We are a consumer toy brand and want a remote-control walking robot, made for us under contract, as the lead item of our robot range. Children play with it indoors, on hard, dry floors, and handle it roughly.

1. Volume: 100,000 sets a year.
2. About 300 mm tall, never over 340 mm. The full set, with handset and all cells, weighs at most 800 g.
3. It walks with swinging legs and arms at 40 mm/s or more, glides at 80 mm/s or more, and turns on the spot. These speeds hold at 6 V.
4. It stands and walks on a 5° ramp without tipping.
5. The head turns at least 45° each way and has lit eyes. The robot also talks.
6. The child can pose the arms by hand, and they stay put.
7. It fires soft discs: at least 10 per load, one every 1.5 s or faster, and 5 m far from the floor. The child can see how many are left.
8. EN 71-1 applies. A disc carries less than 80 mJ, and the head survives a 0.34 N m twist.
9. The head takes a 20 N upward pull, and the start button a 30 N thumb.
10. A cordless handset gives twelve commands across a 4 m room. It is at most 65 mm wide, for a child's hand.
11. Robot (6 V) and handset run on AA cells (IEC R6, up to 14.5 × 50.5 mm). Battery doors open only with a tool, and their fasteners stay on the door.

The maker is a general toy factory with its own tool room, plastics, metal pressing, wire work, cutting, printing, painting and electronics assembly. It has the usual suppliers of motors, fasteners, castings, textiles and packaging.

# The design

### What the brief turns into

Handset and its cells take about 100 g of the 800 g, so I size the robot at 700 g, or 7 N. The 20 N pull is then about three times its weight. The hard cases are:

- a 5° ramp: 7 × sin 5° = 0.6 N
- the head twisted by 0.34 N m while its motor stands still
- a 30 N thumb on the start button
- the cells' weight high on the back

### Walking without lifting a foot

| Choice | Taken | Rejected, and why |
|---|---|---|
| Gait | Driven wheels in both feet, passive legs | Lifting a foot: with feet 81 mm apart, the weight must shift at least 9 mm sideways at every step, which needs a roll drive in each ankle. One motor cranking both legs cannot steer. |
| Leg | Parallelogram of shell and rear link | A single bar, free at hip and ankle, lets the torso fall over. |
| Launcher | Spinning rotor and free idler | A spring plunger needs only 2 × 7 mJ / 26 mm = 0.5 N, but also a latch, and its disc leaves without spin. |
| Neck | Worm drive with slip clutch | A solid drive puts 0.34 N m / 16 mm = 21 N on a small tooth that the worm holds fast. |
| Link | Infrared | Radio needs no line of sight, but adds a transceiver and its approval. One room does not need it. |

One foot rolls while the other stands still, held by its own worm. The leg pivots are 80 mm apart, and the rear link's pivots lie 24 mm behind them, so the torso stays parallel to the feet. A rocker on the pelvis makes the legs swing oppositely. Both hips therefore drop by the same 80 × (1 − cos 12°) = 1.7 mm.

### Feet: force and speed

Each foot has a 130-size motor (stall 3.2 mN m, 9,100 rpm free), a worm and two spur stages: 24 × 2 × 2 = 96:1. I load the motor to a quarter of its stall torque.

- Torque: 0.8 × 96 × 0.4 × 0.9² = 25 mN m, or 2.0 N at the 25 mm wheel. The ramp asks for 0.6 N.
- Glide: 9,100 × 0.75 / 96 = 71 rpm, or 93 mm/s.
- Walk: only one foot rolls at a time, so the body moves at half that, 46 mm/s.
- Turn: with half the weight on the tyres and friction of 0.8, the feet give at most 3.5 × 0.8 × 40.5 = 113 N mm. The front wheels, at 0.3, resist with 3.5 × 0.3 × 67 = 70 N mm. The legs swing to their stops first, which sets the tyres 2 × 80 × sin 12° = 33 mm out of line, so they scrub as well.

The rear wheel has a rubber tyre. The front wheel is hard, so that it slides sideways in a turn.

### Arms that follow the legs

A lever keyed into each leg has a pin for the rocker and a long post that works a slotted crank at the shoulder. A 12° stride swings the arm 18 to 19°, against its leg. The arm sits on the crank under a 16 N spring. It slips when a hand poses it, at an estimated 16 N × 0.2 × (5.3 + 4.2) mm = 30 mN m.

### A neck that survives being forced

The neck train is 24 × 2 × 2 × 5.33 = 512:1. Twelve 45° ridges at 11 mm radius, pressed by 6 N, slip at 66 mN m without friction and near 90 mN m with it. The head then turns until a lug on the journal meets a stop at ±50°. The twist puts 340 / 13.9 = 24 N on that lug and bends its root with about 5 MPa.

Lifted by its head, the robot hangs on steps of the journal. They pull the neck gear against the gear case's lid, and ribs in both torso shells lie over that lid.

### Discs: spin, feed and range

Eleven foam discs, 38 mm across and 5 mm thick, stand in a clear canister. A crank of 13 mm radius, geared 128:1, drives the pusher through 26 mm. It turns at 53 rpm, one disc every 1.1 s. A 30 mm rotor on its motor's shaft faces the idler across a 36 mm gap and squeezes the disc by 2 mm. The rotor is ribbed, so that it bites the foam.

I estimate that a 0.7 g disc leaves at 4.6 m/s, with 7 mJ. The rim runs at 11 to 14 m/s, though, and a disc at that speed would carry 46 to 71 mJ, and 86 mJ on fresh cells. The free idler holds it to half that speed, so to a quarter of that energy. The exit speed must be measured.

### Materials and how they are formed

At 100,000 sets, hardened moulds suit nearly everything.

| Pieces | Material | Process | What it asks of the shape |
|---|---|---|---|
| Torso, pelvis, limbs, feet, head, handset shells | ABS | Injection moulded, sprayed | 1 mm walls, halves parted at a seam, draft; pivots masked |
| Gear cases, launcher deck | ABS | Injection moulded | Bosses and motor ribs drawn with the shell |
| Gears, worms, levers, cranks, rotor, pusher | Acetal | Injection moulded | Module 0.5 teeth, undrafted bores in the small gears |
| Dome, canister lid | Clear ABS | Injection moulded | Polished tool; the lid turns on an upright post, which needs no side core |
| Canister, lenses, chest windows | SAN | Injection moulded; scale to be printed on the canister | Gates on hidden edges |
| Wheels, antenna stems; tyres | PP; TPE | Injection moulded | Tyre 2.5 % undersize, over a bead |
| Discs | Foam | Die cut | Flat ring |
| Key mat | Silicone | Pressed | Thin web under each key |
| Contacts; springs | Spring steel | Stamped; coiled | Barbs that bite into slots |

Pilot holes are cored down to the wall, so that the bosses do not sink the painted face.

### Bought parts and leads

I buy five motors of one type, pins, axles, screws, a wave washer, speaker, switches, LEDs, receiver and controller module. Four AA cells give 6 V, and two feed the handset. Two leads run down each leg. Eleven pass through the hollow neck in a 3.5 mm bundle, with slack for the twist and a tie against pulls. With the leads of the cells and the neck motor, they end in four plugs of different sizes, which tells them apart.

### Building it and opening it again

1. Build the foot drives. Close foot and leg round them and their leads.
2. Close the pelvis round the rocker and hang the legs on it.
3. Build the head upward from the neck gear case: bowl, launcher, dome, ring.
4. Screw head and legs to the rear torso shell. Swing each arm's crank into its fork.
5. Plug in the board, which sits in the chest, and close the torso with four screws from behind.

For service, the same four screws free the chest. Head, arms and legs stay on the rear shell.

### Check against the brief

The model that follows still lacks three changes asked for below: the scale on the canister, the dust collars on the axles, and the tilted deck with its driven idler. The deck holds up the release, because the brief asks for 5 m.

| Need | Verdict |
|---|---|
| About 300 mm, under 340 | Met: 305 mm, with the canister lid shut or open. Hinged across its back edge, the lid would reach about 350 mm as it swings, so it turns aside flat, about an upright post on the dome. A 5 N wave washer under its screw keeps it shut: it grips with 5 N × 0.2 × (2.8 + 2.5) mm = 5 N mm, and the lid's own weight turns it with 0.6 N mm at most. Whether that holds in rough play is to be tested. |
| Set under 800 g | To be tested. The budget is 606 g; the walls as sized may bring it past 700 g, so the model's volumes must be added up first. |
| Walk 40, glide 80 mm/s at 6 V | Met by calculation: 46 and 93 mm/s. At the ramp's 0.6 N, about 4.3 V at the motor would do, which leaves 1.7 V for driver, fuses and leads. |
| Turn on the spot | To be tested; the scrubbing tyres take up much of the margin, and the moment left with the legs at their stops is still to be calculated |
| 5° ramp | Drive force met: 2.0 N against 0.6 N. Tipping to be tested, once the centre of mass is known: at a height h it must lie more than h × tan 5° ahead of the rear axle. |
| Head 45° each way | Met: 50° |
| Lit eyes, speech | Speech: met. The red eyes shine through a blue dome; their brightness is to be tested. If they look dim, the dome needs a paler tint. |
| Arms stay posed | To be tested; the grip relies on friction. The weight of a level arm has to be set against its 30 mN m; if that is too little, the spring must be stiffer. |
| 10 discs, 1.5 s apart | Met: 11 discs, 1.1 s |
| Child sees how many are left | To be tested. The opaque face hides the canister up to z 280, so only the top three or four of a full load show from the side. With seven or fewer left, the child must look down through the lid. A scale from 1 to 10 is therefore to be printed on the canister's wall, front and back, 2.5 mm high and mirrored, as it is read through the wall. It isn't in the model yet. The lowest number in sight is the number left; a full load hides them all. An empty canister shows the 1 as well, but no disc below it. Even the 1, at z 250, shows across the 41 mm tube from a slope of (280 − 250) / 41, or 36° above the level. From a flatter slope the face hides the low numbers, and the count reads too high. Children must try it; if they misread it, the face needs a window beside the canister. |
| 5 m from the floor | Missed. From 0.245 m a disc falls in 0.22 s, which gives 1.0 m; lift may double that. Even a 0.7 m table gives only 2 m, or 4 m with lift. The deck must tilt upward and the idler must be driven too, its rim half as fast as the rotor's: a disc then gets up to three quarters of the rotor's rim speed, 10.7 m/s at 6 V, and still spins, where a free idler allows half at most. At 20° and 10 m/s it carries 35 mJ and flies 9.4 m/s × 0.76 s = 7.1 m without drag. If the load slows the rim to 11.4 m/s, though, the disc leaves at 8.6 m/s at most and flies 8.1 m/s × 0.67 s = 5.4 m, which leaves little for drag; from a deck tilted 35° it would still fly 7.0 m/s × 1.05 s = 7.4 m. Speed, tilt and drag have to be tested, and the head needs a new layout. |
| Disc under 80 mJ | To be tested; 7 mJ estimated, and 35 mJ once the idler is driven. Unloaded, on fresh cells of 6.6 V, the launch motor reaches 9,100 × 6.6 / 6 = 10,000 rpm and the rim 15.7 m/s. The free idler allows half of that, which caps a 0.7 g disc at 22 mJ; a driven one allows three quarters, 11.8 m/s or 49 mJ. A motor of 12,000 rpm would bring that to 85 mJ. |
| 0.34 N m twist, 20 N pull | To be tested; stresses at the neck stop are low. How far the neck's lid bends under 20 N is not yet worked out. |
| 30 N on the button | To be tested. A 20 mm strip of the 1 mm board would see about 50 MPa, which FR4 bears easily. But all 30 N pass through the tact switch: its maker must state what it bears, or the button needs a stop of its own. |
| Twelve commands, 4 m | Twelve keys: met. Range through the tinted dome: to be tested; the dye must let 940 nm through. |
| Handset under 65 mm | Met: under 57 mm |
| AA cells, tool-only doors, captive fasteners | Met: each cell has 14.8 mm of room, the contacts take lengths of 49.5 to 50.5 mm, and necked screws stay in the doors |
| Other EN 71-1 tests | To be tested; 1 mm walls are the risk in a drop, and must be thickened or ribbed where they crack |

Three more weak spots stay open. The robot's cells lie 6 mm behind the rear axle, so it tips backward first; a keel under the heel touches down after about 3° of lean. If that fails on the ramp, the rear axle must move back. No joint has a position sensor, so timed moves drift until they meet a stop; the controller must seek one regularly. The axles run in plain bores without seals, which limits the toy to clean floors. The brief says only hard and dry, so the axles need dust collars, unless the buyer agrees to clean floors; that answer isn't in yet.

design.py (build123d, millimetres) builds the pieces and their assembly, and ends with product, the parts list, where each made piece names the folder of its shop programs. Its other words: bodies: what moves as one, the first standing still; joins: how the copies of a body hold; joints: a tree, each at 0 in the pose drawn; stops: copies that meet at the end of a range; loops: pins that close a linkage; couples: gears, screws, belts and cables; followers: pushed along until they touch; rolls: how it runs on the floor; cables: drawn only; order: each copy with the way it comes from, and how far; show: about six seconds of the product at work; along: threaded on before the wire is fixed; beside: lies by the product; pushed: stays until it is moved on; yearly: how many are made in a year; spec: the ratings, loads, sizes and flows of such a product; drives: what moves each axis. Part 1 of 4:

FILE: design.py
"""Infrared walking toy robot that fires foam discs, with its handset."""

import math
from functools import cache

from build123d import *


# Mouldings. Each shell is a body (the outside, formed by the cavity) less a room (formed by the core).
WALL, THIN, GAP = 1, 0.9, 0.2
DRAFT, SLIM = 1, 0.55  # degrees, on walls and on ribs, bosses and bores
PAST = 2  # a room runs this far past the parting
LEAD = 0.3  # lead-in at the mouth of a bore
# Tapping screws 2.3 and their bosses
SCREW_D, PILOT_D, CLEAR_D, WELL_D, BOSS_D, SPIGOT = 2.3, 1.8, 2.5, 4.9, 4.4, 1
PILOT_DEPTH, SEAT = 7.5, 2.5
WASHER_HEAD, WIDE_HEAD = 8, 10

# Axes
HIP_Y, HIP_Z, LEG_LENGTH = -10, 113, 80
ANKLE_Z = HIP_Z - LEG_LENGTH
LINK_BACK, LINK_UP = 24, 4  # the rear link's pivots, from the leg's
SHOULDER_Z = 170
LEG_X, FOOT_X, ARM_X = 35.5, 40.5, 69  # the seams of the limbs
HEAD_TURN = -7.5
STRIDE, NECK_RANGE = 12, 50

# Gears, module 0.5
MODULE, PINION_TEETH, WHEEL_TEETH, BIG_TEETH = 0.5, 12, 24, 64
BACKLASH, PINION_SHIFT = 0.06, 0.3  # under load, with all play taken up, each mesh keeps a contact ratio of about 1.2
WHEEL_FACE, PINION_FACE, STEP = 2.2, 3, 3  # each stage lies one STEP further along its pin
WORM_D, WORM_FROM, WORM_AT, THREAD_TO, WORM_TO = 5, 2.2, 7, 8.6, 9.4  # along the shaft, from the motor's face
WORM_CENTRES = (WORM_D + MODULE * WHEEL_TEETH) / 2
STAGE_CENTRES = MODULE * ((PINION_TEETH + WHEEL_TEETH) / 2 + PINION_SHIFT)
BIG_CENTRES = MODULE * ((PINION_TEETH + BIG_TEETH) / 2 + PINION_SHIFT) - 0.05  # the big gears' own bearings open it again
PIN_D, PIVOT_D, PIN_SPARE = 2, 3, 0.7  # blind holes leave room for the 0.5 length tolerance of ISO 2338 pins
# 130-size motor, to the FA-130 outline
MOTOR_D, MOTOR_FLATS, MOTOR_LENGTH, MOTOR_TAIL, SHAFT_D, SHAFT_LENGTH = 20, 15, 25, 2.3, 2, 38
NOSE_D, NOSE_LENGTH = 6.15, 1.7
NOSE_SEAT, TAIL_STOP = NOSE_D + 0.05, MOTOR_LENGTH + MOTOR_TAIL + 0.1
# IEC R6 (AA) cell
CELL_D, CELL_LENGTH, CELL_PITCH = 14.3, 50.3, 14.8

SIDE = Plane.YZ  # sketches (y, z), heights along x
FRONT = Plane.XZ  # sketches (x, z), heights toward the viewer
PLAN = Plane.XY  # sketches (x, y), heights along z
CUT, KEEP = Mode.SUBTRACT, Mode.INTERSECT


# ---------------------------------------------------------------- sketch and feature helpers


def polar(centre, radius, angle):
    return centre[0] + radius * math.cos(math.radians(angle)), centre[1] + radius * math.sin(math.radians(angle))


def both(half):
    """A symmetric outline from its right half."""
    return [*half, *[(-p[0], *p[1:]) for p in reversed(half) if p[0]]]


def flipped(points, side):
    return [(side * p[0], *p[1:]) for p in points]


def rect(u0, u1, v0, v1, r=0):
    return [(u0, v0, r), (u1, v0, r), (u1, v1, r), (u0, v1, r)]


def inward(points):
    """The inward normal of each edge of a polygon."""
    edges = list(zip(points, [*points[1:], points[0]]))
    hand = math.copysign(1, sum(a[0] * b[1] - b[0] * a[1] for a, b in edges))
    return [Vector(a[1] - b[1], b[0] - a[0]).normalized() * hand for a, b in edges]


def inset(points, by):
    """The polygon (u, v, corner radius) with its edges moved in, all alike or each by its own amount."""
    by = by if isinstance(by, list) else [by] * len(points)
    normals, moved = inward(points), []
    for k, p in enumerate(points):
        a, b = normals[k - 1], normals[k]
        det = a.X * b.Y - a.Y * b.X
        shift = Vector(by[k - 1] * b.Y - by[k] * a.Y, by[k] * a.X - by[k - 1] * b.X) / det if abs(det) > 1e-6 else b * by[k]
        convex = (Vector(*points[(k + 1) % len(points)][:2]) - Vector(*p[:2])).dot(a) > 0
        radius = max(p[2] - (by[k - 1] + by[k]) / 2 * (1 if convex else -1), 0.3) if len(p) > 2 and p[2] else 0
        moved.append((p[0] + shift.X, p[1] + shift.Y, radius))
    return moved


def outline(plane, points, height=0):
    """A closed sketch of lines and corner arcs, at a height over the plane."""
    spots = [Vector(p[0], p[1], height) for p in points]
    ways = [((spots[k - 1] - s).normalized(), (spots[(k + 1) % len(spots)] - s).normalized()) for k, s in enumerate(spots)]
    halves = [math.radians(a.get_angle(b)) / 2 for a, b in ways]
    legs = [p[2] / math.tan(h) if len(p) > 2 else 0 for p, h in zip(points, halves)]
    room = [0.96 * (spots[k] - spots[k - 1]).length / max(legs[k] + legs[k - 1], 1e-9) for k in range(len(spots))]
    legs = [leg * min(1, room[k], room[(k + 1) % len(spots)]) for k, leg in enumerate(legs)]
    edges = []
    for k, (s, (a, b), leg, half) in enumerate(zip(spots, ways, legs, halves)):
        edges.append(Edge.make_line(spots[k - 1] + ways[k - 1][1] * legs[k - 1], s + a * leg))
        if leg:
            crown = s + (a + b).normalized() * leg * (1 - math.sin(half)) / math.cos(half)
            edges.append(Edge.make_three_point_arc(s + a * leg, crown, s + b * leg))
    return plane * Wire(edges)


def pad(plane, points, start, end, draft=DRAFT, wall=0, edge=0):
    """The outline drawn from start to end, narrowing by the draft; edge rounds its far end. With wall: the room inside it."""
    way, slope = math.copysign(1, end - start), math.tan(math.radians(draft))
    heights = (start - way * PAST, end - way * wall) if wall else (start, end)
    wires = [outline(plane, inset(points, wall + slope * way * (h - start)), h) for h in heights]
    solid = Solid.make_loft(wires, ruled=True) if draft else Solid.extrude(Face(wires[0]), plane.z_dir * (heights[1] - heights[0]))
    if edge > wall:
        solid = solid.fillet(edge - wall, solid.faces().sort_by(Axis(plane.origin, plane.z_dir * way))[-1].edges())
    return solid


def lofted(plane, rows, wall=0, smooth=False, ends=(1, 1), seam=None):
    """A solid through rows of (height, outline). With wall: the room inside it, closed (1) or open (0) at each end,
    and open along the edge that lies on the seam (0: u = 0, 1: v = 0)."""
    wires, way = [], math.copysign(1, rows[-1][0] - rows[0][0])
    for k, (height, points) in enumerate(rows):
        if wall:
            (h0, before), (h1, after) = rows[max(k - 1, 0)], rows[min(k + 1, len(rows) - 1)]
            lift = way * (wall if ends[0] else -PAST) if k == 0 else -way * (wall if ends[1] else -PAST) if k == len(rows) - 1 else 0
            by = []
            for i, normal in enumerate(inward(points)):
                j = (i + 1) % len(points)
                slope = sum(normal.dot(Vector(*after[n][:2]) - Vector(*before[n][:2])) for n in (i, j)) / 2 / (h1 - h0)
                on_seam = seam is not None and points[i][seam] == points[j][seam] == 0
                by.append(-PAST if on_seam else wall * math.hypot(1, slope) + slope * lift)
            height, points = height + lift, inset(points, by)
        wires.append(outline(plane, points, height))
    return Solid.make_loft(wires, ruled=not smooth)


def peg(plane, at, d, start, end, draft=DRAFT):
    """A round post or hole, d across at start and narrowing toward its end (widening with a negative draft)."""
    base = Plane(plane.from_local_coords((*at, start)), plane.x_dir, plane.z_dir * math.copysign(1, end - start))
    length = abs(end - start)
    if not draft:
        return Solid.make_cylinder(d / 2, length, base)
    return Solid.make_cone(d / 2, d / 2 - length * math.tan(math.radians(draft)), length, base)


def bar(plane, points, start, end):
    return pad(plane, points, start, end, 0)


def slab(plane, start, end):
    return bar(plane, rect(-300, 300, -300, 300), start, end)


def hole(plane, at, d, start, end):
    return peg(plane, at, d, start, end, 0)


def cored(plane, at, mouth, end, mouth_d, end_d):
    """A hole with a lead-in at its mouth."""
    length = abs(end - mouth)
    base = Plane(plane.from_local_coords((*at, mouth)), plane.x_dir, plane.z_dir * math.copysign(1, end - mouth))
    return turned([(0, -0.2), (mouth_d / 2 + LEAD + 0.2, -0.2), (mouth_d / 2, LEAD), (end_d / 2, length), (0, length)], base)


def taper(length, draft=SLIM):
    """How much a diameter changes over that length."""
    return 2 * abs(length) * math.tan(math.radians(draft))


def bore(plane, at, d, mouth, end):
    """A cored hole, d across at its end and drafted toward its mouth."""
    return cored(plane, at, mouth, end, d + taper(mouth - end), d)


def pin_hole(plane, at, d, mouth, end):
    """It has no draft, so that a pin stands or runs true in it."""
    return cored(plane, at, mouth, end, d, d)


def pilot(plane, at, mouth, end, d=PILOT_D):
    return cored(plane, at, mouth, end, d + 0.04, d + 0.04 - taper(mouth - end))


def stroke(points, width):
    """The outline of a line of that width along the points."""
    spots = [Vector(*p[:2]) for p in points]
    normals = [Vector(a.Y - b.Y, b.X - a.X).normalized() for a, b in zip(spots, spots[1:])]
    mitres = [(a + b) / (1 + a.dot(b)) * width / 2 for a, b in zip([normals[0], *normals], [*normals, normals[-1]])]
    return [tuple(s + m)[:2] for s, m in zip(spots, mitres)] + [tuple(s - m)[:2] for s, m in zip(spots, mitres)][::-1]


def serrated(centre, radius, depth, count):
    return [polar(centre, radius - depth * (k % 2), 180 * k / count) for k in range(2 * count)]


def ball(centre, radius, axis=(0, 0, 1)):
    return Solid.make_sphere(radius, Plane(centre, z_dir=axis))


def turned(points, plane=PLAN):
    """An outline (radius, height, corner radius) revolved about the plane's normal."""
    return plane * Solid.revolve(Face(outline(Plane.XZ, points)), 360, Axis.Z)


def less(body, room):
    with BuildPart() as shell:
        add(body)
        add(room, mode=CUT)
    return shell.part


def other_hand(part):
    with BuildPart() as mirrored:
        add(part.mirror(Plane.YZ))
    return mirrored.part


# A screw joint between two shells that meet at a height: the screw enters from the side "way" down a well,
# and the pilot boss of the other shell stands a spigot's length into the well's boss. Pilots are cored down to the wall,
# so that nothing sinks on the painted face; where that would be too deep for a core pin, the well's boss reaches across the seam.


def well_pins(plane, spots, way, reach, at=0):
    return [peg(plane, s, WELL_D, at + way * SEAT, at + way * reach, -SLIM) for s in spots]


def wells(plane, spots, way, reach, at=0):
    add(well_pins(plane, spots, way, reach, at), mode=CUT)


def well_posts(plane, spots, way, reach, at=0):
    return [peg(plane, s, WELL_D + 2 * WALL, at, at + way * reach, -SLIM) for s in spots]


def sockets(plane, spots, way, at=0):
    return [pin_hole(plane, s, BOSS_D + 2 * GAP, at, at + way * SPIGOT) + hole(plane, s, CLEAR_D, at, at + way * (SEAT + 0.5)) for s in spots]


def well_bosses(plane, spots, way, reach, at=0):
    add(well_posts(plane, spots, way, reach, at), mode=CUT)
    add(sockets(plane, spots, way, at))


def spigots(plane, spots, way, at=0):
    add([hole(plane, s, BOSS_D + 0.6, at - way, at + way * (SPIGOT + 0.5)) for s in spots])


def pilot_bosses(plane, spots, way, reach, at=SPIGOT, d=PILOT_D):
    """Tubes whose tips, at that height, face the screw."""
    tip, root = way * at, way * (at - reach)
    add([peg(plane, s, BOSS_D, tip, root, -SLIM) - pilot(plane, s, tip, root - way, d) for s in spots], mode=CUT)


def rib(plane, line, tip, root, width=1.0):
    """A rib along the line, that wide at its tip and drafted toward its root."""
    return pad(plane, stroke(line, width), tip, root, -SLIM)


def ear(plane, at, toward, start, end):
    """A round boss on the outside of a case, tied to it by a web."""
    return [peg(plane, at, BOSS_D + 0.4, start, end, SLIM), pad(plane, stroke([at, toward], 3.4), start, end, SLIM)]


# ---------------------------------------------------------------- gears, wheels and bought parts


def teeth(count, start, end, shift=0):
    """Involute spur teeth of 20 degrees, one of them on the x axis."""
    pitch, thick = MODULE * count / 2, MODULE * (math.pi / 2 + 2 * shift * math.tan(math.radians(20))) - BACKLASH
    base, tip, root = pitch * math.cos(math.radians(20)), pitch + (1 + shift) * MODULE, pitch - (1.25 - shift) * MODULE
    involute = lambda r: math.tan(a := math.acos(min(base / r, 1))) - a
    half = lambda r: math.degrees(thick / (2 * pitch) + involute(pitch) - involute(r))
    low, edges = max(base, root), []
    for k in range(count):
        at = lambda r, way, turn=0: Vector(*polar((0, 0), r, (k + turn) * 360 / count + way * half(r)), start)
        edges += [Edge.make_three_point_arc(*(at(r, way) for r in (low, (low + tip) / 2, tip))) for way in (-1, 1)]
        edges += [Edge.make_line(at(root, way), at(low, way)) for way in (-1, 1) if low > root]
        edges += [Edge.make_line(at(tip, -1), at(tip, 1)), Edge.make_line(at(root, 1), at(root, -1, 1))]
    return Solid.extrude(Face(Wire(edges)), (0, 0, end - start))


RUNNING_BORE, GEAR_BORE, PIN_SEAT = PIN_D + GAP, PIN_D + 0.1, PIN_D + 0.02
PRESS_BORE, KNURL_RISE = PIN_D - 0.02, 0.09  # a hub is strained 1 %, and the shaft's knurl bites 0.1 into it


def knurl(d, start, end):
    return bar(PLAN, serrated((0, 0), d / 2 + KNURL_RISE, 0.14, 10), start, end)


def make_step_gear():
    with BuildPart() as gear:
        add(teeth(WHEEL_TEETH, 0, WHEEL_FACE))
        add(teeth(PINION_TEETH, WHEEL_FACE, WHEEL_FACE + PINION_FACE, PINION_SHIFT))
        add(hole(PLAN, (0, 0), GEAR_BORE, -1, 7), mode=CUT)
    return gear.part


def make_axle_gear():
    with BuildPart() as gear:
        add(teeth(WHEEL_TEETH, -0.5, WHEEL_FACE))  # wider, for the wheel's torque
        add(peg(PLAN, (0, 0), 4.4, 0, -4))
        add(pin_hole(PLAN, (0, 0), PRESS_BORE, -4, 3), mode=CUT)
    return gear.part


def worm_bore():
    return pin_hole(PLAN, (0, 0), PRESS_BORE, WORM_FROM, WORM_TO)


def make_worm():
    """One start, right-handed; at WORM_AT its groove faces +x. It is pressed on until its plain end is flush with the shaft's."""
    lead, tip, root = math.pi * MODULE, WORM_D / 2 + MODULE, WORM_D / 2 - 1.2 * MODULE
    half = lambda r: lead / 4 + BACKLASH / 2 + (r - WORM_D / 2) * math.tan(math.radians(20))
    section = Face(outline(Plane.XZ, [(root, -half(root)), (tip + 0.1, -half(tip + 0.1)), (tip + 0.1, half(tip + 0.1)), (root, half(root))]))
    groove = Solid.sweep(section, Wire([Edge.make_helix(lead, lead, WORM_D / 2)]), is_frenet=True)
    with BuildPart() as worm:
        add(Rot(0, 0, 100) * hole(PLAN, (0, 0), 2 * tip, WORM_FROM, THREAD_TO))
        for turn in range(-4, 2):
            add(Pos(0, 0, WORM_AT + turn * lead) * groove, mode=CUT, clean=False)
        add(hole(PLAN, (0, 0), 2 * root - 0.1, THREAD_TO - 1, WORM_TO), clean=False)
        add(worm_bore(), mode=CUT, clean=False)
    return worm.part


WHEEL_D, RIM_D, WHEEL_WIDTH, WHEEL_WEB, HUB_HALF = 25, 20, 5, 1.1, 3


def bead(radius):
    """Half of the ridge on the rim that keeps the tyre on."""
    return [(radius, 1.3), (radius + 0.5, 0.6)]


def spoked(rim, inside):
    """A hub and a web within the half outline of a rim."""
    half = [(PRESS_BORE / 2, HUB_HALF - LEAD), (PRESS_BORE / 2 + LEAD, HUB_HALF), (2.3, HUB_HALF), (2.4, WHEEL_WEB / 2), (inside - 0.1, WHEEL_WEB / 2), (inside, WHEEL_WIDTH / 2), *rim]
    return turned(half + [(r, -h) for r, h in reversed(half)])


def make_wheel():
    with BuildPart() as wheel:
        add(spoked([(RIM_D / 2, WHEEL_WIDTH / 2), *bead(RIM_D / 2)], RIM_D / 2 - 1.2))
    return wheel.part


def make_idle_wheel():
    """It is hard and has no tyre, so that it slides sideways in a turn."""
    with BuildPart() as wheel:
        add(spoked([(WHEEL_D / 2 - 0.7, WHEEL_WIDTH / 2), (WHEEL_D / 2, 1)], WHEEL_D / 2 - 1.6))
    return wheel.part


def make_tyre():
    """Moulded 2.5 % under the rim, and stretched over its bead."""
    with BuildPart() as tyre:
        inside = 0.975 * RIM_D / 2
        half = [(WHEEL_D / 2, WHEEL_WIDTH / 2, 0.8), (inside, WHEEL_WIDTH / 2), *bead(inside)]
        add(turned(half + [(p[0], -p[1], *p[2:]) for p in reversed(half)]))
    return tyre.part


def make_motor_can():
    with BuildPart() as can:
        add(hole(PLAN, (0, 0), MOTOR_D, -MOTOR_LENGTH, 0))
        Box(MOTOR_D + 1, MOTOR_FLATS, 3 * MOTOR_LENGTH, mode=KEEP)
        add([hole(PLAN, (0, 0), 10, -MOTOR_LENGTH - MOTOR_TAIL, -1), hole(PLAN, (0, 0), NOSE_D, -1, NOSE_LENGTH)])
        add([bar(PLAN, rect(x - 0.8, x + 0.8, -0.2, 0.2), -MOTOR_LENGTH - 1.6, -1) for x in (-7.5, 7.5)])  # solder tags
        add(hole(PLAN, (0, 0), SHAFT_D + 0.05, -SHAFT_LENGTH, WORM_TO), mode=CUT)
    return can.part


def make_motor_shaft():
    with BuildPart() as shaft:
        add(hole(PLAN, (0, 0), SHAFT_D, WORM_TO - SHAFT_LENGTH, WORM_TO))
        chamfer(shaft.edges().sort_by(Axis.Z)[-1], 0.2)
        add(knurl(SHAFT_D, WORM_FROM + 1, WORM_FROM + 5))
    return shaft.part


def make_pin(d, length, *knurls):
    """knurls: where each starts and ends."""
    with BuildPart() as pin:
        add(hole(PLAN, (0, 0), d, 0, length))
        chamfer(pin.edges().filter_by(GeomType.CIRCLE), d / 10)
        for start, end in knurls:
            add(knurl(d, start, end))
    return pin.part


def make_screw(length, washer_d=0, d=SCREW_D, neck=0):
    """Pan head with a cross recess, or washer head; a smaller one keeps the proportions. neck: the length under the head that is reduced to the thread's root."""
    k = d / SCREW_D
    with BuildPart() as screw:
        washer = [(washer_d / 2, 0), (washer_d / 2, 0.6), (2.2 * k, 0.6)] if washer_d else [(2.2 * k, 0)]
        shank = [(d / 2, -neck), (0.8, -neck), (0.8, 0)] if neck else [(d / 2, 0)]
        add(turned([(0, -length), (0.25, -length), (d / 2, 0.8 * d - length), *shank, *washer, (2.2 * k, 1.1 * k), (1.45 * k, 1.9 * k), (0, 1.9 * k)]))
        add([bar(PLAN, rect(-a * k, a * k, -b * k, b * k), 0.9 * k, 2) for a, b in ((1.1, 0.25), (0.25, 1.1))], mode=CUT)
    return screw.part


def make_spring(outer, wire, length):
    with BuildPart() as spring:
        add(turned(rect(outer / 2 - wire, outer / 2, 0, length)))
    return spring.part


def make_cell():
    with BuildPart() as cell:
        add(turned([(0, 0), (6.75, 0), (CELL_D / 2, 0.5), (CELL_D / 2, 48.6), (6.75, 49.1), (2.55, 49.1), (2.55, CELL_LENGTH), (0, CELL_LENGTH)]))
    return cell.part


def make_led(d):
    height = {5: 8.6, 3: 5.16}[d]
    with BuildPart() as led:
        add(turned([(0, 0), (d / 2 + 0.4, 0), (d / 2 + 0.4, 1), (d / 2, 1), (d / 2, height, d / 2 - 0.15), (0, height)]))
        add([bar(PLAN, rect(x - 0.25, x + 0.25, -0.25, 0.25), -4, 0.5) for x in (-1.25, 1.25)])
    return led.part


def cradle(face, axis_z, floor, gear_side):
    """Ribs on the floor of a case that locate a motor lying along y: a saddle for its nose, cheeks at its tail, and stops beside the end of its shaft."""
    x, y = face
    saddle = rib(PLAN, [(x - gear_side * 11, y + 0.7), (x + gear_side * 4.7, y + 0.7)], axis_z + 2, floor)
    notch = both([(NOSE_SEAT / 2, -NOSE_SEAT / 2, 3), (NOSE_SEAT / 2, 1), (NOSE_SEAT / 2 + 0.6, 2.2)])
    cheeks = [rib(PLAN, [(x + way * (MOTOR_D / 2 + 0.57), y - 24), (x + way * (MOTOR_D / 2 + 0.57), y - 19)], axis_z + 2, floor) for way in (1, -1)]
    stops = [rib(PLAN, [(x + way * 3, y - TAIL_STOP - 0.05), (x + way * 3, y - TAIL_STOP - 2.2)], axis_z + 2, floor) for way in (1, -1)]
    return [saddle - Pos(x, 0, axis_z) * bar(FRONT, notch, -y, -y - 2), *cheeks, *stops]


def train(plane, face, heading, side, stages):
    """Places of a worm drive whose gear pins stand square to the plane. The motor's face lies at face and points along heading,
    the first step gear lies to that side of it, and stages gives (direction, centre distance, teeth) for each further gear."""
    way = lambda angle: plane.from_local_coords((*polar((0, 0), 1, angle), 0)) - plane.origin
    motor = Plane(plane.from_local_coords((*face, 0)), way(heading + 90 * side), way(heading))
    spots, turns = [polar(polar(face, WORM_AT, heading), WORM_CENTRES, heading + 90 * side)], [heading - 90 * side]
    for angle, distance, count in stages:
        spots.append(polar(spots[-1], distance, angle))
        turns.append(angle + 180 + 180 / count - (turns[-1] - angle) * PINION_TEETH / count)
    gears = [plane.location * Pos(*spot, k * STEP - WHEEL_FACE / 2) * Rot(0, 0, turn) for k, (spot, turn) in enumerate(zip(spots, turns))]
    return {"motor": motor.location, "spots": spots, "turns": turns, "gears": gears, "worm ratio": -side * WHEEL_TEETH}


# ---------------------------------------------------------------- feet
# Limbs are drawn for the robot's left side about their seam; side is 1 for the outer half and -1 for the inner.

SOLE_Z, FOOT_DECK_Z, INSTEP_Z, AXLE_Z, IDLE_AXLE_Y = 2.2, 20.5, 38, WHEEL_D / 2, -36
FOOT_PLAN = {
    1: [(0, -57), (17, -55.5, 5), (20, -46, 1), (29, -44, 5), (33, -18, 70), (27, 22, 70), (19, 48, 12), (0, 51)],
    -1: [(0, -57), (23, -55, 8), (30, -30, 40), (31.5, 8, 80), (26, 48, 14), (0, 51)],
}
TOE_RIDGE = [(0, -56, 26, 42.5), (2.5, -55.6, 25.7, 41), (7, -53.6, 24.8, 35.5), (12.5, -49, 22.5, 27)]  # x, its front, height at the front and at the back
ANKLE, HEEL_PIVOT = (HIP_Y, ANKLE_Z), (HIP_Y + LINK_BACK, ANKLE_Z + LINK_UP)
TONGUE_HALF, LINK_EYE_HALF = 7, 2.8
FOOT_SCREWS, HEEL_RING = [(-51.5, 23.3), (-22.5, 32), (24.3, 37.8)], (HEEL_PIVOT[0] + 1.5, 39.4)

# The gear case stands beside the wheels, on the inner side
CASE_X, CASE_HALF, CASE_MOTOR = -12, 8.6, (12, 15.6)
LAST_DROP = CASE_MOTOR[1] + WORM_CENTRES - STAGE_CENTRES * math.sin(math.radians(21)) - AXLE_Z
FOOT_TRAIN = train(SIDE, CASE_MOTOR, 0, 1, [(-21, STAGE_CENTRES, WHEEL_TEETH), (-math.degrees(math.asin(LAST_DROP / STAGE_CENTRES)), STAGE_CENTRES, WHEEL_TEETH)])
DRIVE_AXLE, IDLE_AXLE = FOOT_TRAIN["spots"][2], (IDLE_AXLE_Y, AXLE_Z)
CASE_BACK, CASE_LOW, CASE_HIGH = CASE_MOTOR[0] - TAIL_STOP - WALL, CASE_MOTOR[1] - 11.05, CASE_MOTOR[1] + 11.05
CASE_OUTLINE = [(CASE_BACK, CASE_LOW, 1.5), (39, CASE_LOW, 8), (39, 16, 6), (34.3, 27.4, 8), (23, 32.3, 8), (13.1, 32.3, 5), (10.1, CASE_HIGH, 1), (CASE_BACK, CASE_HIGH, 1.5)]
CASE_EARS = [((-19.5, 11), (-15.9, 11)), ((4, 29.8), (4, 26.2))]
CASE_PEGS, CASE_PEG_D, EAR = [(-8, 10), (11, 10)], 4, 1.5
CASE_POSTS = {1: CASE_PEGS[1:], -1: CASE_PEGS}  # the foot holds the case at three points
SLEEVE_D, SLEEVE_LENGTH, SLEEVE_Y, SLEEVE_Z = 3, 4, CASE_BACK + WALL, CASE_MOTOR[1] + 7.5
ANKLE_PIN, HEEL_PIN = (-17, 24), (-6, 12)  # inner end and length


def gear_case_body(side):
    with BuildPart() as body:
        add(pad(SIDE, CASE_OUTLINE, 0, side * CASE_HALF, SLIM))
        add([peg(SIDE, s, CASE_PEG_D, side * (CASE_HALF - 1), side * (CASE_HALF + 2.5)) for s in CASE_PEGS])
        for at, toward in CASE_EARS:
            add(ear(SIDE, at, toward, 0, EAR if side > 0 else -6.5))
        if side < 0:
            add([hole(SIDE, s, 5, -1, PAST - 0.1) for s in FOOT_TRAIN["spots"][1:]])  # stock for the bosses that reach past the seam
    return body.part


def gear_case_room(side):
    with BuildPart() as room:
        add(pad(SIDE, CASE_OUTLINE, 0, side * CASE_HALF, SLIM, WALL))
        y, z = CASE_MOTOR
        add(rib(SIDE, [(y + 0.7, CASE_LOW + 0.5), (y + 0.7, z + 4.4)], 0, side * 8) - hole(FRONT, (0, z), NOSE_SEAT, -y, -y - 2), mode=CUT)  # the halves close round the motor's nose
        add(hole(FRONT, (0, z), SHAFT_D + 1, -SLEEVE_Y - 0.5, -CASE_BACK + 1))  # for the end of its shaft
        faces = [f[side > 0] for f in ((-1.3, 4.3), (1.7, 7.3), (0.7, 7.3))]  # where each gear's hubs end
        add([peg(SIDE, s, 4.2, face, side * 8, -SLIM) for s, face in zip(FOOT_TRAIN["spots"], faces)], mode=CUT)
        seats = (pin_hole,) if side > 0 else (bore, pin_hole)  # the first pin is held at both ends, the second by its long seat in the case
        add([seat(SIDE, s, PIN_SEAT, face, side * (7 + PIN_SPARE / 2)) for seat, s, face in zip(seats, FOOT_TRAIN["spots"], faces)])
        add(bore(SIDE, DRIVE_AXLE, RUNNING_BORE - 0.04, faces[2], side * (CASE_HALF + 0.5)))
        add([hole(SIDE, at, CLEAR_D, -1, 2) if side > 0 else pilot(SIDE, at, 0, -7) for at, _ in CASE_EARS])
        add(hole(FRONT, (0, SLEEVE_Z), SLEEVE_D - 0.3, -SLEEVE_Y - 0.5, -SLEEVE_Y + 2))  # the halves squeeze the sleeve onto the leads
        add(bar(SIDE, rect(-10, 8, 14, 22, 3), side * (CASE_HALF - 2), side * (CASE_HALF + 1)))  # air for the motor
    return room.part


def make_gear_case():
    return less(gear_case_body(-1), gear_case_room(-1))


def make_gear_lid():
    return less(gear_case_body(1), gear_case_room(1))


def make_lead_sleeve():
    with BuildPart() as sleeve:
        add(turned(rect(0.8, SLEEVE_D / 2, 0, SLEEVE_LENGTH)))
    return sleeve.part


def foot_skin(side, wall=0):
    with BuildPart() as skin:
        add(lofted(PLAN, [(z, flipped(FOOT_PLAN[side], side)) for z in (-5, 30)], wall, seam=0))
        add(pad(SIDE, [(-60, SOLE_Z), (55, SOLE_Z), (55, FOOT_DECK_Z + 1), (-60, FOOT_DECK_Z)], 0, side * 40, 0.7, wall), mode=KEEP)
        fillet([e for e in skin.faces().sort_by(Axis.Z)[-1].edges() if side * e.center().X > 0.1], 3.2 - wall)
        heel = [(43, 8), (41, 24, 8), (22, 33, 30)] if side > 0 else [(46, 8), (44, 29, 8), (26, 35.5, 30)]
        ankle = [(-29, 8), *heel, (2, INSTEP_Z, 30), (-27, INSTEP_Z, 5)]
        fender = [(-36, 9), (22, 9), (20, 22, 4), (-6, 28.5, 60), (-32, 30, 5)]
        instep = [(-48, 10), (-21.5, 10), (-21.5, 37.4), (-36, 37.4, 1), (-41, 30, 1), (-47, 24)]
        toe_cap = [(-56.7, 11), (-42, 11), (-42, 28), (-56.2, 27.3, 1)]
        tower = [(7, 14), (49, 14), (47.5, 31, 4), (29, 38, 6), (25, 44.5, 3), (9.5, 44.5, 3)]
        add(pad(SIDE, ankle, 0, side * (18 if side > 0 else 23), 1.2, wall, 3))
        add(pad(SIDE, fender, 0, side * (22.5 if side > 0 else 24.5), 2, wall, 2.6))
        add(pad(SIDE, instep, 0, side * 13.5, 2, wall))
        add(pad(SIDE, toe_cap, 0, side * (11 if side > 0 else 7), 5.5, wall))
        add(lofted(SIDE, [(side * x, [(y, 15), (y + 0.5, low), (-37, high), (-33.6, high), (-33.6, 15)]) for x, y, low, high in TOE_RIDGE], wall, ends=(0, 1)))
        add(pad(SIDE, tower, 0, side * 10, 3, wall, 2))
        add(pad(SIDE, rect(-54, 47, 0.8, 9, 1), 0, side * 7.5, 1, wall))  # keel
    return skin.part


@cache
def foot_body(side):
    with BuildPart() as body:
        add(foot_skin(side))
        tongue = [(0, 49.5), (4, 48.6), (7.5, 46), (10, 41)]
        add(lofted(SIDE, [(side * x, [(-37.6 + x / 5, 35), (-35.2 + x / 12, top), (-33.3 - x / 40, top), (-33.3 - x / 40, 35)]) for x, top in tongue]))
        add(peg(SIDE, HEEL_RING, 5, side * 9.5, side * 10.5, 5) - peg(SIDE, HEEL_RING, 3, side * 10, side * 11, -5))
        if side > 0:
            add(pad(SIDE, stroke([(29, 25), (15, 29.8), (-2, 32), (-24, 32)], 0.9), 17.5, 18.4, 5))  # panel line on the ankle
            flank = lofted(PLAN, [(z, inset(FOOT_PLAN[1], -0.7)) for z in (3.5, 18)])
            stripes = [pad(SIDE, stroke([(4, z), (-30 - (z - 7) * 0.6, z), (-33 - (z - 7) * 1.0, 4.5)], 1.5), 24, 36, SLIM) for z in (7, 10.7, 14.4)]
            add([s & flank for s in stripes])
            add(ball((25.6, 6, 10.7), 5.6, (1, 0, 0)) & bar(SIDE, rect(-5, 15, 0, 20), 27.6, 40))
            spigots(SIDE, FOOT_SCREWS, -1)
            add([peg(SIDE, s, CASE_PEG_D + 1.9, CASE_X + CASE_HALF + 0.1, 1, -SLIM) for s in CASE_POSTS[1]])  # it reaches past the seam to the gear case
        else:
            wells(SIDE, FOOT_SCREWS, -1, 35)
    return body.part


@cache
def foot_room(side):
    leg = LEG_X - FOOT_X + side * (TONGUE_HALF + 0.3)  # where the leg's tongue ends
    seat = CASE_X + side * (CASE_HALF + 0.1)
    with BuildPart() as room:
        add(foot_skin(side, WALL))
        add([pad(SIDE, rect(y - 11, y + 11, -3, 7), -side * PAST, side * 3.2) for y, _ in (DRIVE_AXLE, IDLE_AXLE)])  # wheel slots
        add(pad(SIDE, rect(HIP_Y - 11, HIP_Y + 8, 30, 50), -side * PAST, leg))
        add(pad(SIDE, rect(HEEL_PIVOT[0] - 8, HEEL_PIVOT[0] + 6.2, 33, 50), -side * PAST, side * (LINK_EYE_HALF + 0.3)))
        pivots = [(ANKLE, leg), (HEEL_PIVOT, side * (LINK_EYE_HALF + 0.3))]
        seats = [[(y - 2.8, z - 2.8, 2.7), (y + 2.8, z - 2.8, 2.7), (y + 2, z + lift), (y - 2, z + lift)] for ((y, z), _), lift in zip(pivots, (6, 8))]
        for points, (s, x), (first, length) in zip(seats, pivots, (ANKLE_PIN, HEEL_PIN)):  # each seat is cored on past its pin, down to the wall
            end = first + length * (side > 0) + side * PIN_SPARE / 2
            add(pad(SIDE, points, x, side * 24, -SLIM) - pin_hole(SIDE, s, PIVOT_D + 0.02, x, end) - peg(SIDE, s, PIVOT_D - 0.7, x, side * 25, SLIM), mode=CUT)
        for s in [IDLE_AXLE, DRIVE_AXLE] if side > 0 else [IDLE_AXLE]:
            face = side * (HUB_HALF + 0.3)
            add(peg(SIDE, s, 4.2, face, side * 34, -SLIM) - bore(SIDE, s, RUNNING_BORE, face, side * 10.3) - peg(SIDE, s, PIN_D, face, side * 35, SLIM), mode=CUT)
        add([peg(SIDE, s, CASE_PEG_D + 1.9, seat, side * 34, -SLIM) - peg(SIDE, s, CASE_PEG_D + 0.1, seat, side * 35, SLIM) for s in CASE_POSTS[side]], mode=CUT)
        add([pin_hole(SIDE, s, CASE_PEG_D + 0.1, seat, seat + side * 3) for s in CASE_POSTS[side]])
        if side > 0:
            add(rib(SIDE, [polar(FOOT_SCREWS[2], r, 32) for r in (1.6, 4.5)], 0, 12, 2.6), mode=CUT)  # it ties the heel's boss to the wall
            pilot_bosses(SIDE, FOOT_SCREWS, -1, 34)
        else:
            y, z = FOOT_SCREWS[0]
            add(pad(SIDE, rect(-57, y, z - 2, z + 5), 0, -34, -SLIM), mode=CUT)  # it ties the toe's boss to the wall
            well_bosses(SIDE, FOOT_SCREWS, -1, 35)
    return room.part


@cache
def make_left_foot_outer():
    return less(foot_body(1), foot_room(1))


@cache
def make_left_foot_inner():
    return less(foot_body(-1), foot_room(-1))


def make_right_foot_outer():
    return other_hand(make_left_foot_outer())


def make_right_foot_inner():
    return other_hand(make_left_foot_inner())


# ---------------------------------------------------------------- legs and pelvis

HIP, LINK_HIP = (HIP_Y, HIP_Z), (HIP_Y + LINK_BACK, HIP_Z + LINK_UP)
THIGH_ROWS = [(75, -25.5, 6.4, 14.6, 17.8), (88, -25.5, 6.5, 14.1, 17.2), (100, -24.5, 5, 12.8, 14.6), (112, -22.5, 3, 9.3, 13), (125, -20.5, 1, 4.5, 12.8)]  # z, front, back, outer, inner
SHIN_ROWS = [(41, -25, 4, 19.6, 11), (51, -26, 6.3, 19.8, 12), (60, -30, 7.6, 20, 14.8), (70, -31, 8, 20.2, 17.5), (85, -31, 8, 19.6, 20.2)]
THIGH_TOP = [(-31, 76), (13, 76), (9, 104), (-2, 122.3, 9), (-18, 122.3, 10), (-28, 104)]
ROLL_Y, ROLL_Z, ROLL_R, ROLL_CAP = -26, 48, 4.2, 2.2
LEG_SCREWS, WIRE_PORT = [(-15, 92.5), (-14, 62)], (HIP_Y, 103)
LEG_FACE = -13  # where the hip lever bears on the leg
KEY_WIDE, KEY_HIGH, KEY_DEEP = 5.6, 7.2, 5


def leg_loft(rows, side, wall=0, grow=0):
    def section(front, back, width):
        front, back, width = front - grow, back + grow, width + grow
        return flipped([(0, front), (0.92 * width, front + 0.16 * width, 2), (1.04 * width, (front + back) / 2 + 2, 28), (0.9 * width, back - 0.1 * width, 3), (0, back)], side)

    return lofted(PLAN, [(z, section(front, back, outer if side > 0 else inner)) for z, front, back, outer, inner in rows], wall, True, (0, 0), 0)


def leg_skin(side, wall=0):
    with BuildPart() as skin:
        add(leg_loft(SHIN_ROWS, side, wall) & pad(SIDE, [(-36, 44), (12, 43.5), (12, 80.5), (-36, 83.5)], 0, side * 25, 1.5, wall))
        add(leg_loft(THIGH_ROWS, side, wall) & pad(SIDE, THIGH_TOP, 0, side * 25, DRAFT, wall))
        tongue = [(HIP_Y - 5.5, ANKLE_Z - 5.5, 5.2), (HIP_Y + 5.5, ANKLE_Z - 5.5, 5.2), (HIP_Y + 7, 52), (HIP_Y - 7, 52)]
        add(pad(SIDE, tongue, 0, side * TONGUE_HALF, DRAFT, wall))
        for r, short in ((ROLL_R, ROLL_CAP), (ROLL_R - 0.7, 0)):  # the ankle's roll, and its end cap
            add(pad(SIDE, rect(ROLL_Y - r, ROLL_Y + r, ROLL_Z - r, ROLL_Z + r, r - 0.2), 0, side * ((23 if side > 0 else 15) - short), DRAFT, wall, 0.8 if short else 1.8))
        if wall:
            add(pad(SIDE, rect(ROLL_Y - 1, ROLL_Y + 11, ROLL_Z - 3.6, ROLL_Z + ROLL_R), 0, side * (18 if side > 0 else 10.5), 3.5, wall))
        if side > 0:
            add(peg(SIDE, (-1.5, 61), 15.5 - 2 * wall, 10, 24 - wall, 6))
    return skin.part


def key(start, end, play=0):
    """The flats by which a hip lever turns its leg, about the hip axis."""
    return pad(SIDE, inset(rect(-KEY_WIDE / 2, KEY_WIDE / 2, -KEY_HIGH / 2, KEY_HIGH / 2, 1), -play / 2), start, end, SLIM)


@cache
def leg_body(side):
    with BuildPart() as body:
        add(leg_skin(side))
        beads = [pad(SIDE, rect(-32, 14, z - 1.1, z + 1.1), 0, side * 22) for z in (88, 103.5)]
        add([leg_loft(THIGH_ROWS, side, grow=0.7) & bead for bead in beads])
        strap = [(-20, 82), (-26.6, 82), (-26.6, 92), (-27.4, 93), (-27.2, 96), (-26.2, 97), (-24, 109), (-24.6, 110), (-24, 113), (-22.6, 113.5), (-20.6, 119.5), (-19.5, 119.5)]
        add(pad(SIDE, strap, 0, side * 4, 4))
        band = pad(SIDE, [(-35, 59.5), (-24, 62, 30), (12, 74), (12, 78.5), (-24, 66.7, 30), (-35, 64.2)], 0, side * 23)
        add(leg_loft(SHIN_ROWS, side, grow=0.4) & band)
        if side > 0:
            spigots(SIDE, LEG_SCREWS, -1)
            wells(SIDE, [HIP], 1, 15)
        else:
            wells(SIDE, LEG_SCREWS, -1, 25)
            add([hole(SIDE, HIP, 10.4, LEG_FACE, -16), Pos(0, *HIP) * key(LEG_FACE - 0.5, LEG_FACE + KEY_DEEP + 0.5, 0.12)], mode=CUT)
    return body.part


@cache
def leg_room(side):
    with BuildPart() as room:
        add(leg_skin(side, WALL))
        add(hole(SIDE, ANKLE, PIVOT_D + GAP, 0, side * 8))
        add(bar(SIDE, rect(HIP_Y - 8, HIP_Y - 3, ANKLE_Z + 1, ANKLE_Z + 4), -side, side * 1.5))  # way for the leads
        if side > 0:
            pilot_bosses(SIDE, LEG_SCREWS, -1, 22)
            well_bosses(SIDE, [HIP], 1, 15)
        else:
            well_bosses(SIDE, LEG_SCREWS, -1, 25)
            add(peg(SIDE, HIP, KEY_HIGH + 3.4, LEG_FACE + KEY_DEEP, -16, -DRAFT), mode=CUT)
            add(hole(SIDE, WIRE_PORT, 3.6, -10, -18))
    return room.part


@cache
def make_left_leg_outer():
    return less(leg_body(1), leg_room(1))


@cache
def make_left_leg_inner():
    return less(leg_body(-1), leg_room(-1))


def make_right_leg_outer():
    return other_hand(make_left_leg_outer())


def make_right_leg_inner():
    return other_hand(make_left_leg_inner())


PELVIS_HALF, BELT_Z, TOWER_TOP, TOWER_HALF, RECESS_X = 20, 123, 127.5, 17.6, 14
LINK_RIDGES = (-31, -34, -37)  # under the link's hip pivot
LINK_POST_D, LINK_ROOT_D, LINK_STEP = 5.6, 8, -4.5  # the post is stepped, at that x in the link
GROOVE = (BELT_Z + 0.17, BELT_Z + 0.27 + WALL)  # it takes the torso's floor
WAIST_SCREW, WAIST_Y, WAIST_EAR = (23.5, 128.8), 13, 1.8


def make_rear_link():
    """About its hip pivot, with x = 0 in the middle of the bar; its tube runs in to the pelvis."""
    reach = PELVIS_HALF + 0.3 - FOOT_X
    with BuildPart() as link:
        add([pad(SIDE, rect(-3.4, 3.4, -LEG_LENGTH, 0), 0, x, 6, edge=0.8) for x in (-1.9, 1.9)])
        add([peg(SIDE, (0, -LEG_LENGTH), 8.4, 0, x) for x in (-LINK_EYE_HALF, LINK_EYE_HALF)])
        add([peg(SIDE, (0, 0), 10.6, 0, 3.6), peg(SIDE, (0, 0), 10.6, 0, reach, SLIM)])
        add([pad(SIDE, rect(-4.1, 4.1, z - 0.9, z + 0.9, 0.7), 0, x, 6, edge=0.4) for z in LINK_RIDGES for x in (-2.6, 2.6)])
        add(pad(SIDE, rect(-2, 2, 7 - LEG_LENGTH, -8, 1), 0, -3, -2), mode=CUT)  # cored from the inner side
        bores = [bore(SIDE, (0, 0), LINK_ROOT_D - 0.1, reach, LINK_STEP + 0.3), bore(SIDE, (0, 0), LINK_POST_D + GAP, LINK_STEP + 0.3, 0)]
        add([peg(SIDE, (0, 0), WASHER_HEAD + 0.3, 0, 4, -DRAFT), *bores, hole(SIDE, (0, -LEG_LENGTH), PIVOT_D + GAP, -4, 4)], mode=CUT)
    return link.part


# The lever is keyed in the leg; its short pin works the rocker and its long post the shoulder crank
LEVER_X, LEVER_THICK, LEVER_HALF, LEVER_JOURNAL, LEVER_END = RECESS_X + 0.2, 3, 3.5, 8, 2.9
ROCKER_PIN_Z, ROCKER_PIN_D, ROCKER_ARM = 19.5, 3.6, 11.5
ROCKER_SHAFT, FORK_PEG_D, FORK_HALF = 6, 3.4, 3.8
LEVER_POST, LEVER_POST_D, CRANK_X, CRANK_FACE = (5, 36), 3.6, 38.9, 41.5


def make_left_hip_lever():
    """About the hip axis, with x as in the robot."""
    face = LEG_X + LEG_FACE
    with BuildPart() as lever:
        add(bar(SIDE, stroke([(0, 0), (0, ROCKER_PIN_Z + 3), LEVER_POST], 2 * LEVER_HALF), LEVER_X, LEVER_X + LEVER_THICK))
        add(hole(SIDE, LEVER_POST, 2 * LEVER_HALF + 0.4, LEVER_X, LEVER_X + LEVER_THICK))
        add([peg(SIDE, (0, 0), 9.1, LEVER_X, face, SLIM), key(face, face + KEY_DEEP), peg(SIDE, (0, 0), BOSS_D + 0.2, face, LEG_X + SPIGOT, SLIM)])
        add(peg(SIDE, LEVER_POST, LEVER_POST_D, CRANK_FACE + 0.4, LEVER_X + 1, -SLIM))
        add([peg(SIDE, (0, 0), LEVER_JOURNAL, LEVER_X, LEVER_END, SLIM), peg(SIDE, (0, ROCKER_PIN_Z), ROCKER_PIN_D, LEVER_X, ROCKER_ARM - 3.5, SLIM)])
        add([pilot(SIDE, (0, 0), LEG_X + SPIGOT, LEVER_X + 4), pilot(SIDE, (0, 0), LEVER_END, LEVER_X - 0.5)], mode=CUT)
    return lever.part


def make_right_hip_lever():
    return other_hand(make_left_hip_lever())


def make_rocker():
    """It stands on the pelvis; a fork at each end takes a lever's pin."""
    with BuildPart() as rocker:
        end, side = ROCKER_ARM + 1.8, FORK_HALF + 1.8
        add(bar(PLAN, both([(5, -3.4), (9.6, -side), (end, -side, 1.8), (end, side, 1.8), (9.6, side), (5, 3.4)]), 0, 2.4))
        add(peg(PLAN, (0, 0), ROCKER_SHAFT, 0, -8, SLIM))
        add([peg(PLAN, (x, y), FORK_PEG_D, 2, 7, SLIM) for x in (-ROCKER_ARM, ROCKER_ARM) for y in (-FORK_HALF, FORK_HALF)])
        add(peg(PLAN, (0, 0), ROCKER_SHAFT / 2, -8.1, 0, SLIM), mode=CUT)
    return rocker.part


PELVIS_ROWS = [(92, -18.5, 16.5, 7.3), (99.5, -22, 20, 16), (107.5, -30.5, 23.5, PELVIS_HALF), (BELT_Z + 1, -33.5, 24, PELVIS_HALF)]  # z, front, back, half width
NECK_FRONT, NECK_BACK = -22, 19  # of the tower that the torso's floor closes round
PELVIS_SCREWS = [(-23.5, 115), (9, 103)]


def lever_recess():
    """Its two slanting sides are the stops of the stride."""
    top = TOWER_TOP + 2 - HIP_Z
    slope, foot = math.tan(math.radians(STRIDE)), LEVER_HALF / math.cos(math.radians(STRIDE))
    half = [(4.7, -4.7, 4.5), (4.7, (4.7 - foot) / slope), (foot + top * slope, top)]
    return [(HIP_Y + p[0], HIP_Z + p[1], *p[2:]) for p in both(half)]


def pelvis_skin(wall=0):
    with BuildPart() as skin:
        section = lambda front, back, half: [(0, front), (0.71 * half, front + 0.1 * half), (half, front + 0.5 * half), (half, back - 0.2 * half), (0.8 * half, back - 0.03 * half), (0, back)]
        add(lofted(PLAN, [(z, section(*row)) for z, *row in PELVIS_ROWS], 1.1 * wall, False, (0, 0), 0))
        add(pad(SIDE, rect(-40, 30, 93, BELT_Z - 0.1), 0, 25, SLIM, wall), mode=KEEP)
        add(pad(SIDE, rect(-25.3, -12, 96, 103), 0, 9.6, 2, wall))
        add(pad(SIDE, rect(NECK_FRONT, NECK_BACK, 112, TOWER_TOP), 0, TOWER_HALF, SLIM, wall))
        add(pad(SIDE, inset(lever_recess(), -wall), RECESS_X - wall, 25, -SLIM), mode=CUT)
    return skin.part


@cache
def pelvis_body(side):
    """side: 1 for the left half, which takes the screws' heads; both are drawn on the left."""
    with BuildPart() as body:
        add(pelvis_skin())
        for y, way, reach in ((NECK_FRONT, -1, 2), (NECK_BACK, 1, 3.4)):  # the rear lip also backs the slide switch
            lip = [(-1, GROOVE[1]), (reach - 0.6, GROOVE[1]), (reach, GROOVE[1] + 0.6), (reach, TOWER_TOP - 1), (-1, TOWER_TOP - 1)]
            land = [(0.2, BELT_Z - 0.6), (reach + 1, BELT_Z - 0.6), (reach - 0.6, GROOVE[0]), (0.2, GROOVE[0])]
            add([pad(SIDE, [(y + way * u, z) for u, z in points], 0, half, SLIM) for points, half in ((lip, TOWER_HALF - 0.5), (land, 9))])
        x, z = WAIST_SCREW  # an ear reaches out over that floor, and is screwed to the rear shell
        ear_edge = [(-1, TOWER_TOP - 0.5), (TOWER_HALF - 0.5, TOWER_TOP - 0.5), (TOWER_HALF - 0.5, GROOVE[1]), (x + 4, GROOVE[1] + 0.2), (x + 4, z + 4.1), (-1, z + 4.4)]
        slot = [(x - CLEAR_D / 2, z - CLEAR_D / 2, 1.2), (x + 5, z - CLEAR_D / 2 - 0.1), (x + 5, z + CLEAR_D / 2 + 0.1), (x - CLEAR_D / 2, z + CLEAR_D / 2, 1.2)]
        add(pad(SIDE, rect(WAIST_Y - WAIST_EAR - 0.22, WAIST_Y + 0.22, BELT_Z, 140), 0, 30, SLIM) & (bar(FRONT, ear_edge, 0, -20) - bar(FRONT, slot, 0, -20)))
        add([peg(SIDE, LINK_HIP, LINK_ROOT_D, PELVIS_HALF - 0.5, FOOT_X + LINK_STEP, SLIM), peg(SIDE, LINK_HIP, LINK_POST_D, FOOT_X + 0.2, FOOT_X + LINK_STEP - 1, -SLIM)])
        add(pilot(SIDE, LINK_HIP, FOOT_X + 0.2, FOOT_X - 7), mode=CUT)
        add(cored(SIDE, HIP, RECESS_X, LEVER_END + 0.2, LEVER_JOURNAL + 0.15, LEVER_JOURNAL + 0.15 - taper(RECESS_X - LEVER_END)), mode=CUT)  # drafted the same way as the lever's journal
        if side > 0:
            wells(SIDE, PELVIS_SCREWS, 1, 25)
        else:
            spigots(SIDE, PELVIS_SCREWS, -1)
    return body.part

@cache
def pelvis_room(side):
    with BuildPart() as room:
        add(pelvis_skin(WALL))
        add([peg(SIDE, HIP, LEVER_JOURNAL + 2.4, LEVER_END + 0.2, RECESS_X, -SLIM), rib(SIDE, [(HIP_Y - 5, 120.8), (HIP_Y + 5, 120.8)], 0, RECESS_X, 1.4)], mode=CUT)
        add(pad(SIDE, rect(HIP_Y - 5, HIP_Y + 5, TOWER_TOP - 2.2, TOWER_TOP), 0, RECESS_X, -SLIM), mode=CUT)
        y, z = LINK_HIP  # the link's post runs on inside as a tube, and webs tie it to the top and the back
        webs = [rib(SIDE, line, 8, PELVIS_HALF) for line in ([(y, z - 8), (y, TOWER_TOP)], [(y, z), (25, z)])]
        add([peg(SIDE, LINK_HIP, LINK_ROOT_D - 0.4, 8, PELVIS_HALF, -SLIM), *webs], mode=CUT)
        add(peg(SIDE, LINK_HIP, LINK_ROOT_D - 2.4, 7, FOOT_X - 6.5, SLIM))
        add(hole(PLAN, (0, HIP_Y), ROCKER_SHAFT + GAP, 119, TOWER_TOP + 1))  # the rocker's two bearings
        add([hole(SIDE, WIRE_PORT, 3.6, 12, 21), bar(SIDE, rect(2, 8, 124, TOWER_TOP + 1), -1, 2.9)])  # ways for the leads
        if side > 0:
            well_bosses(SIDE, PELVIS_SCREWS, 1, 25)
        else:
            pilot_bosses(SIDE, PELVIS_SCREWS, -1, 22)
    return room.part


def make_left_pelvis():
    return less(pelvis_body(1), pelvis_room(1))


def make_right_pelvis():
    return other_hand(less(pelvis_body(-1), pelvis_room(-1)))


# ---------------------------------------------------------------- arms, drawn about the shoulder axis

DRUM_D, DRUM_X, PAD_X = 47, -16.5, -8.5
ARM_FLOOR = 1.1  # the flat faces of the inner half
THRUST_R = 20.5  # a ring on the drum runs against the torso's side, and keeps the hanging claw off the shin
UPPER_ARM = [(-20, 4, 10), (-12, -18, 8), (3, -36.5, 1), (35.5, -33, 2), (25, 8, 20), (12, 23, 10), (-12, 21, 10)]
PAD_ROWS = [(0, 30.7, 1), (12, 29.6, 0.975), (23, 27.7, 0.9), (31, 24.2, 0.75), (34.5, 19, 0.56)]  # x, top, fullness
PAD_EDGE = [(-5, -30.5), (8.6, -30.5, 5), (9.5, -16, 20), (13, -5, 20), (22, 3.5, 14), (33, 7, 2), (36, 14), (36, 36), (-5, 36)]
FOREARM = [(6, -28), (11, -44, 10), (11.5, -58, 16), (4, -71), (24, -78), (29, -77), (38, -62, 30), (39, -44, 30), (32, -27)]
FOREARM_HALF = {1: 10.3, -1: 13.3}
FOLDS = [[(8, -41), (18, -42), (24, -38.5), (41, -42)], [(8, -48), (19, -50), (25, -46), (41, -52)], [(8, -56), (18, -59.5), (25, -56), (39, -64)]]
HAND = [(5, -67.5), (-4, -72.5, 2), (-9.5, -84, 1), (-5.5, -96.5, 1), (1.5, -98.5, 0.6), (7.5, -79, 5), (18, -81.5, 5), (11.5, -99.5, 0.6), (19, -99.5, 1), (28, -89, 1), (30.5, -77, 2), (22, -68)]
HAND_TAPER = {1: [(-5, -60), (10.5, -60), (11.2, -72), (10.6, -86), (3.5, -101), (-5, -101)], -1: [(5, -60), (-13.2, -60), (-14.2, -72), (-4, -101), (5, -101)]}
CLAW_BEVEL = [(-15, -55), (-15, -79), (-6, -106), (18, -107), (36, -86), (40, -55)]  # drawn in at 35 degrees, it takes the edges off the fingers
STUDS = {1: [(28, -36.6), (27, -45), (27, -53), (22, -63)], -1: [(27, -42), (28, -52.5)]}
BOSS_AT = (2, -7)
BOSS_FACE = Plane((19.5, *BOSS_AT), (0, 1, 0), (math.cos(math.radians(12)), 0, -math.sin(math.radians(12))))
BOSS_R, BOSS_HIGH = 16, 10
ARM_SCREWS = [(23, -62), (-1.5, -81.5), (23.8, -84), (26, -21.5)]
PAD_SCREWS, PAD_JOINT = [(0, 25)], 9  # its bosses meet that far inside the outer half
CRANK_D, CRANK_SPIGOT, CRANK_END = 14, 7, -7.5  # the end, from the arm's seam


def pad_outline(top, full):
    return [(2 - 29.5 * full, 8, 16 * full), (4 - 26 * full, -17, 16), (4 - 7 * full, -30 + 3 * (1 - full), 1.5), (2 + 35 * full, -28 + 3 * (1 - full), 3), (2 + 27 * full, 8, 30 * full), (2 + 19 * full, top, 13 * full), (2 - 22 * full, top, 15 * full)]


def arm_skin(side, wall=0):
    more = ARM_FLOOR - wall if wall and side < 0 else 0
    with BuildPart() as skin:
        if side > 0:
            rows = [(-3, *PAD_ROWS[0][1:]), *PAD_ROWS] if wall else PAD_ROWS  # the room runs out square to the seam
            add(lofted(SIDE, [(x, pad_outline(top, full)) for x, top, full in rows], 1.15 * wall, True, (0, 1)))
            add(bar(FRONT, inset(PAD_EDGE, wall), -50, 50), mode=KEEP)
            add(pad(SIDE, UPPER_ARM, 0, 27, 3, wall) - slab(BOSS_FACE, -wall, 30))
        else:
            add(pad(SIDE, pad_outline(*PAD_ROWS[0][1:]), 0, PAD_X + more, 2, wall))
            add(pad(SIDE, UPPER_ARM, 0, PAD_X - 1.5 + more, 3, wall))
            add(turned([(0, -2), (DRUM_D / 2 - wall, -2), (DRUM_D / 2 - 0.5 - wall, DRUM_X + wall + more, 0 if wall else 1), (0, DRUM_X + wall + more)], SIDE))
        add(pad(SIDE, FOREARM, 0, side * FOREARM_HALF[side] + more, 4, wall, 1.2))
        hand = pad(SIDE, HAND, 0, side * 15, 2, wall) & bar(FRONT, inset(HAND_TAPER[side], 1.1 * wall), -50, 50)
        add(hand & pad(SIDE, CLAW_BEVEL, 0, 14, 35, 1.2 * wall) if side > 0 else hand)
    return skin.part


def pad_wells():
    return well_pins(SIDE, PAD_SCREWS, -1, 18 + PAD_JOINT, PAD_JOINT)


@cache
def arm_body(side):
    with BuildPart() as body:
        add(arm_skin(side))
        swell = pad(SIDE, inset(FOREARM, -0.6), 0, side * (FOREARM_HALF[side] + 0.5), 4, edge=1.5)
        add([swell & pad(SIDE, stroke(fold, 1.8), 0, side * 15, SLIM) for fold in FOLDS])
        add([turned([(0, -1), (2, -1), (1.9, 1.9, 1.7), (0, 1.9)], Plane((side * FOREARM_HALF[side], *s), z_dir=(side, 0, 0))) for s in STUDS[side]])
        if side > 0:
            add([pad(SIDE, stroke([(-26, -2), (-20, -2)], 1.6), 4, 13, 1.5), pad(SIDE, stroke([(-17, -12), (-13, -12)], 1.4), 8, 17, 1.5)])  # ribs on the front
            rim = peg(SIDE, BOSS_AT, 2 * BOSS_R + 4.2, 6, 26) - peg(SIDE, BOSS_AT, 2 * BOSS_R + 0.3, 5, 27, -DRAFT) - slab(BOSS_FACE, 2, 30)
            add(rim & pad(SIDE, [BOSS_AT, *(polar(BOSS_AT, 35, a) for a in (130, 180, 232))], 5, 27))  # round the front of the gold boss
            spigots(SIDE, ARM_SCREWS, -1)
        else:
            crest = TORSO_HALF + GAP - ARM_X
            add(turned([(THRUST_R - 0.6, DRUM_X + 0.2), (THRUST_R - 0.3, crest), (THRUST_R + 0.3, crest), (THRUST_R + 0.6, DRUM_X + 0.2)], SIDE))
            add(well_posts(SIDE, PAD_SCREWS, -1, PAD_JOINT + 1, PAD_JOINT))
            wells(SIDE, ARM_SCREWS, -1, 18)
            add(pad_wells(), mode=CUT)
    return body.part
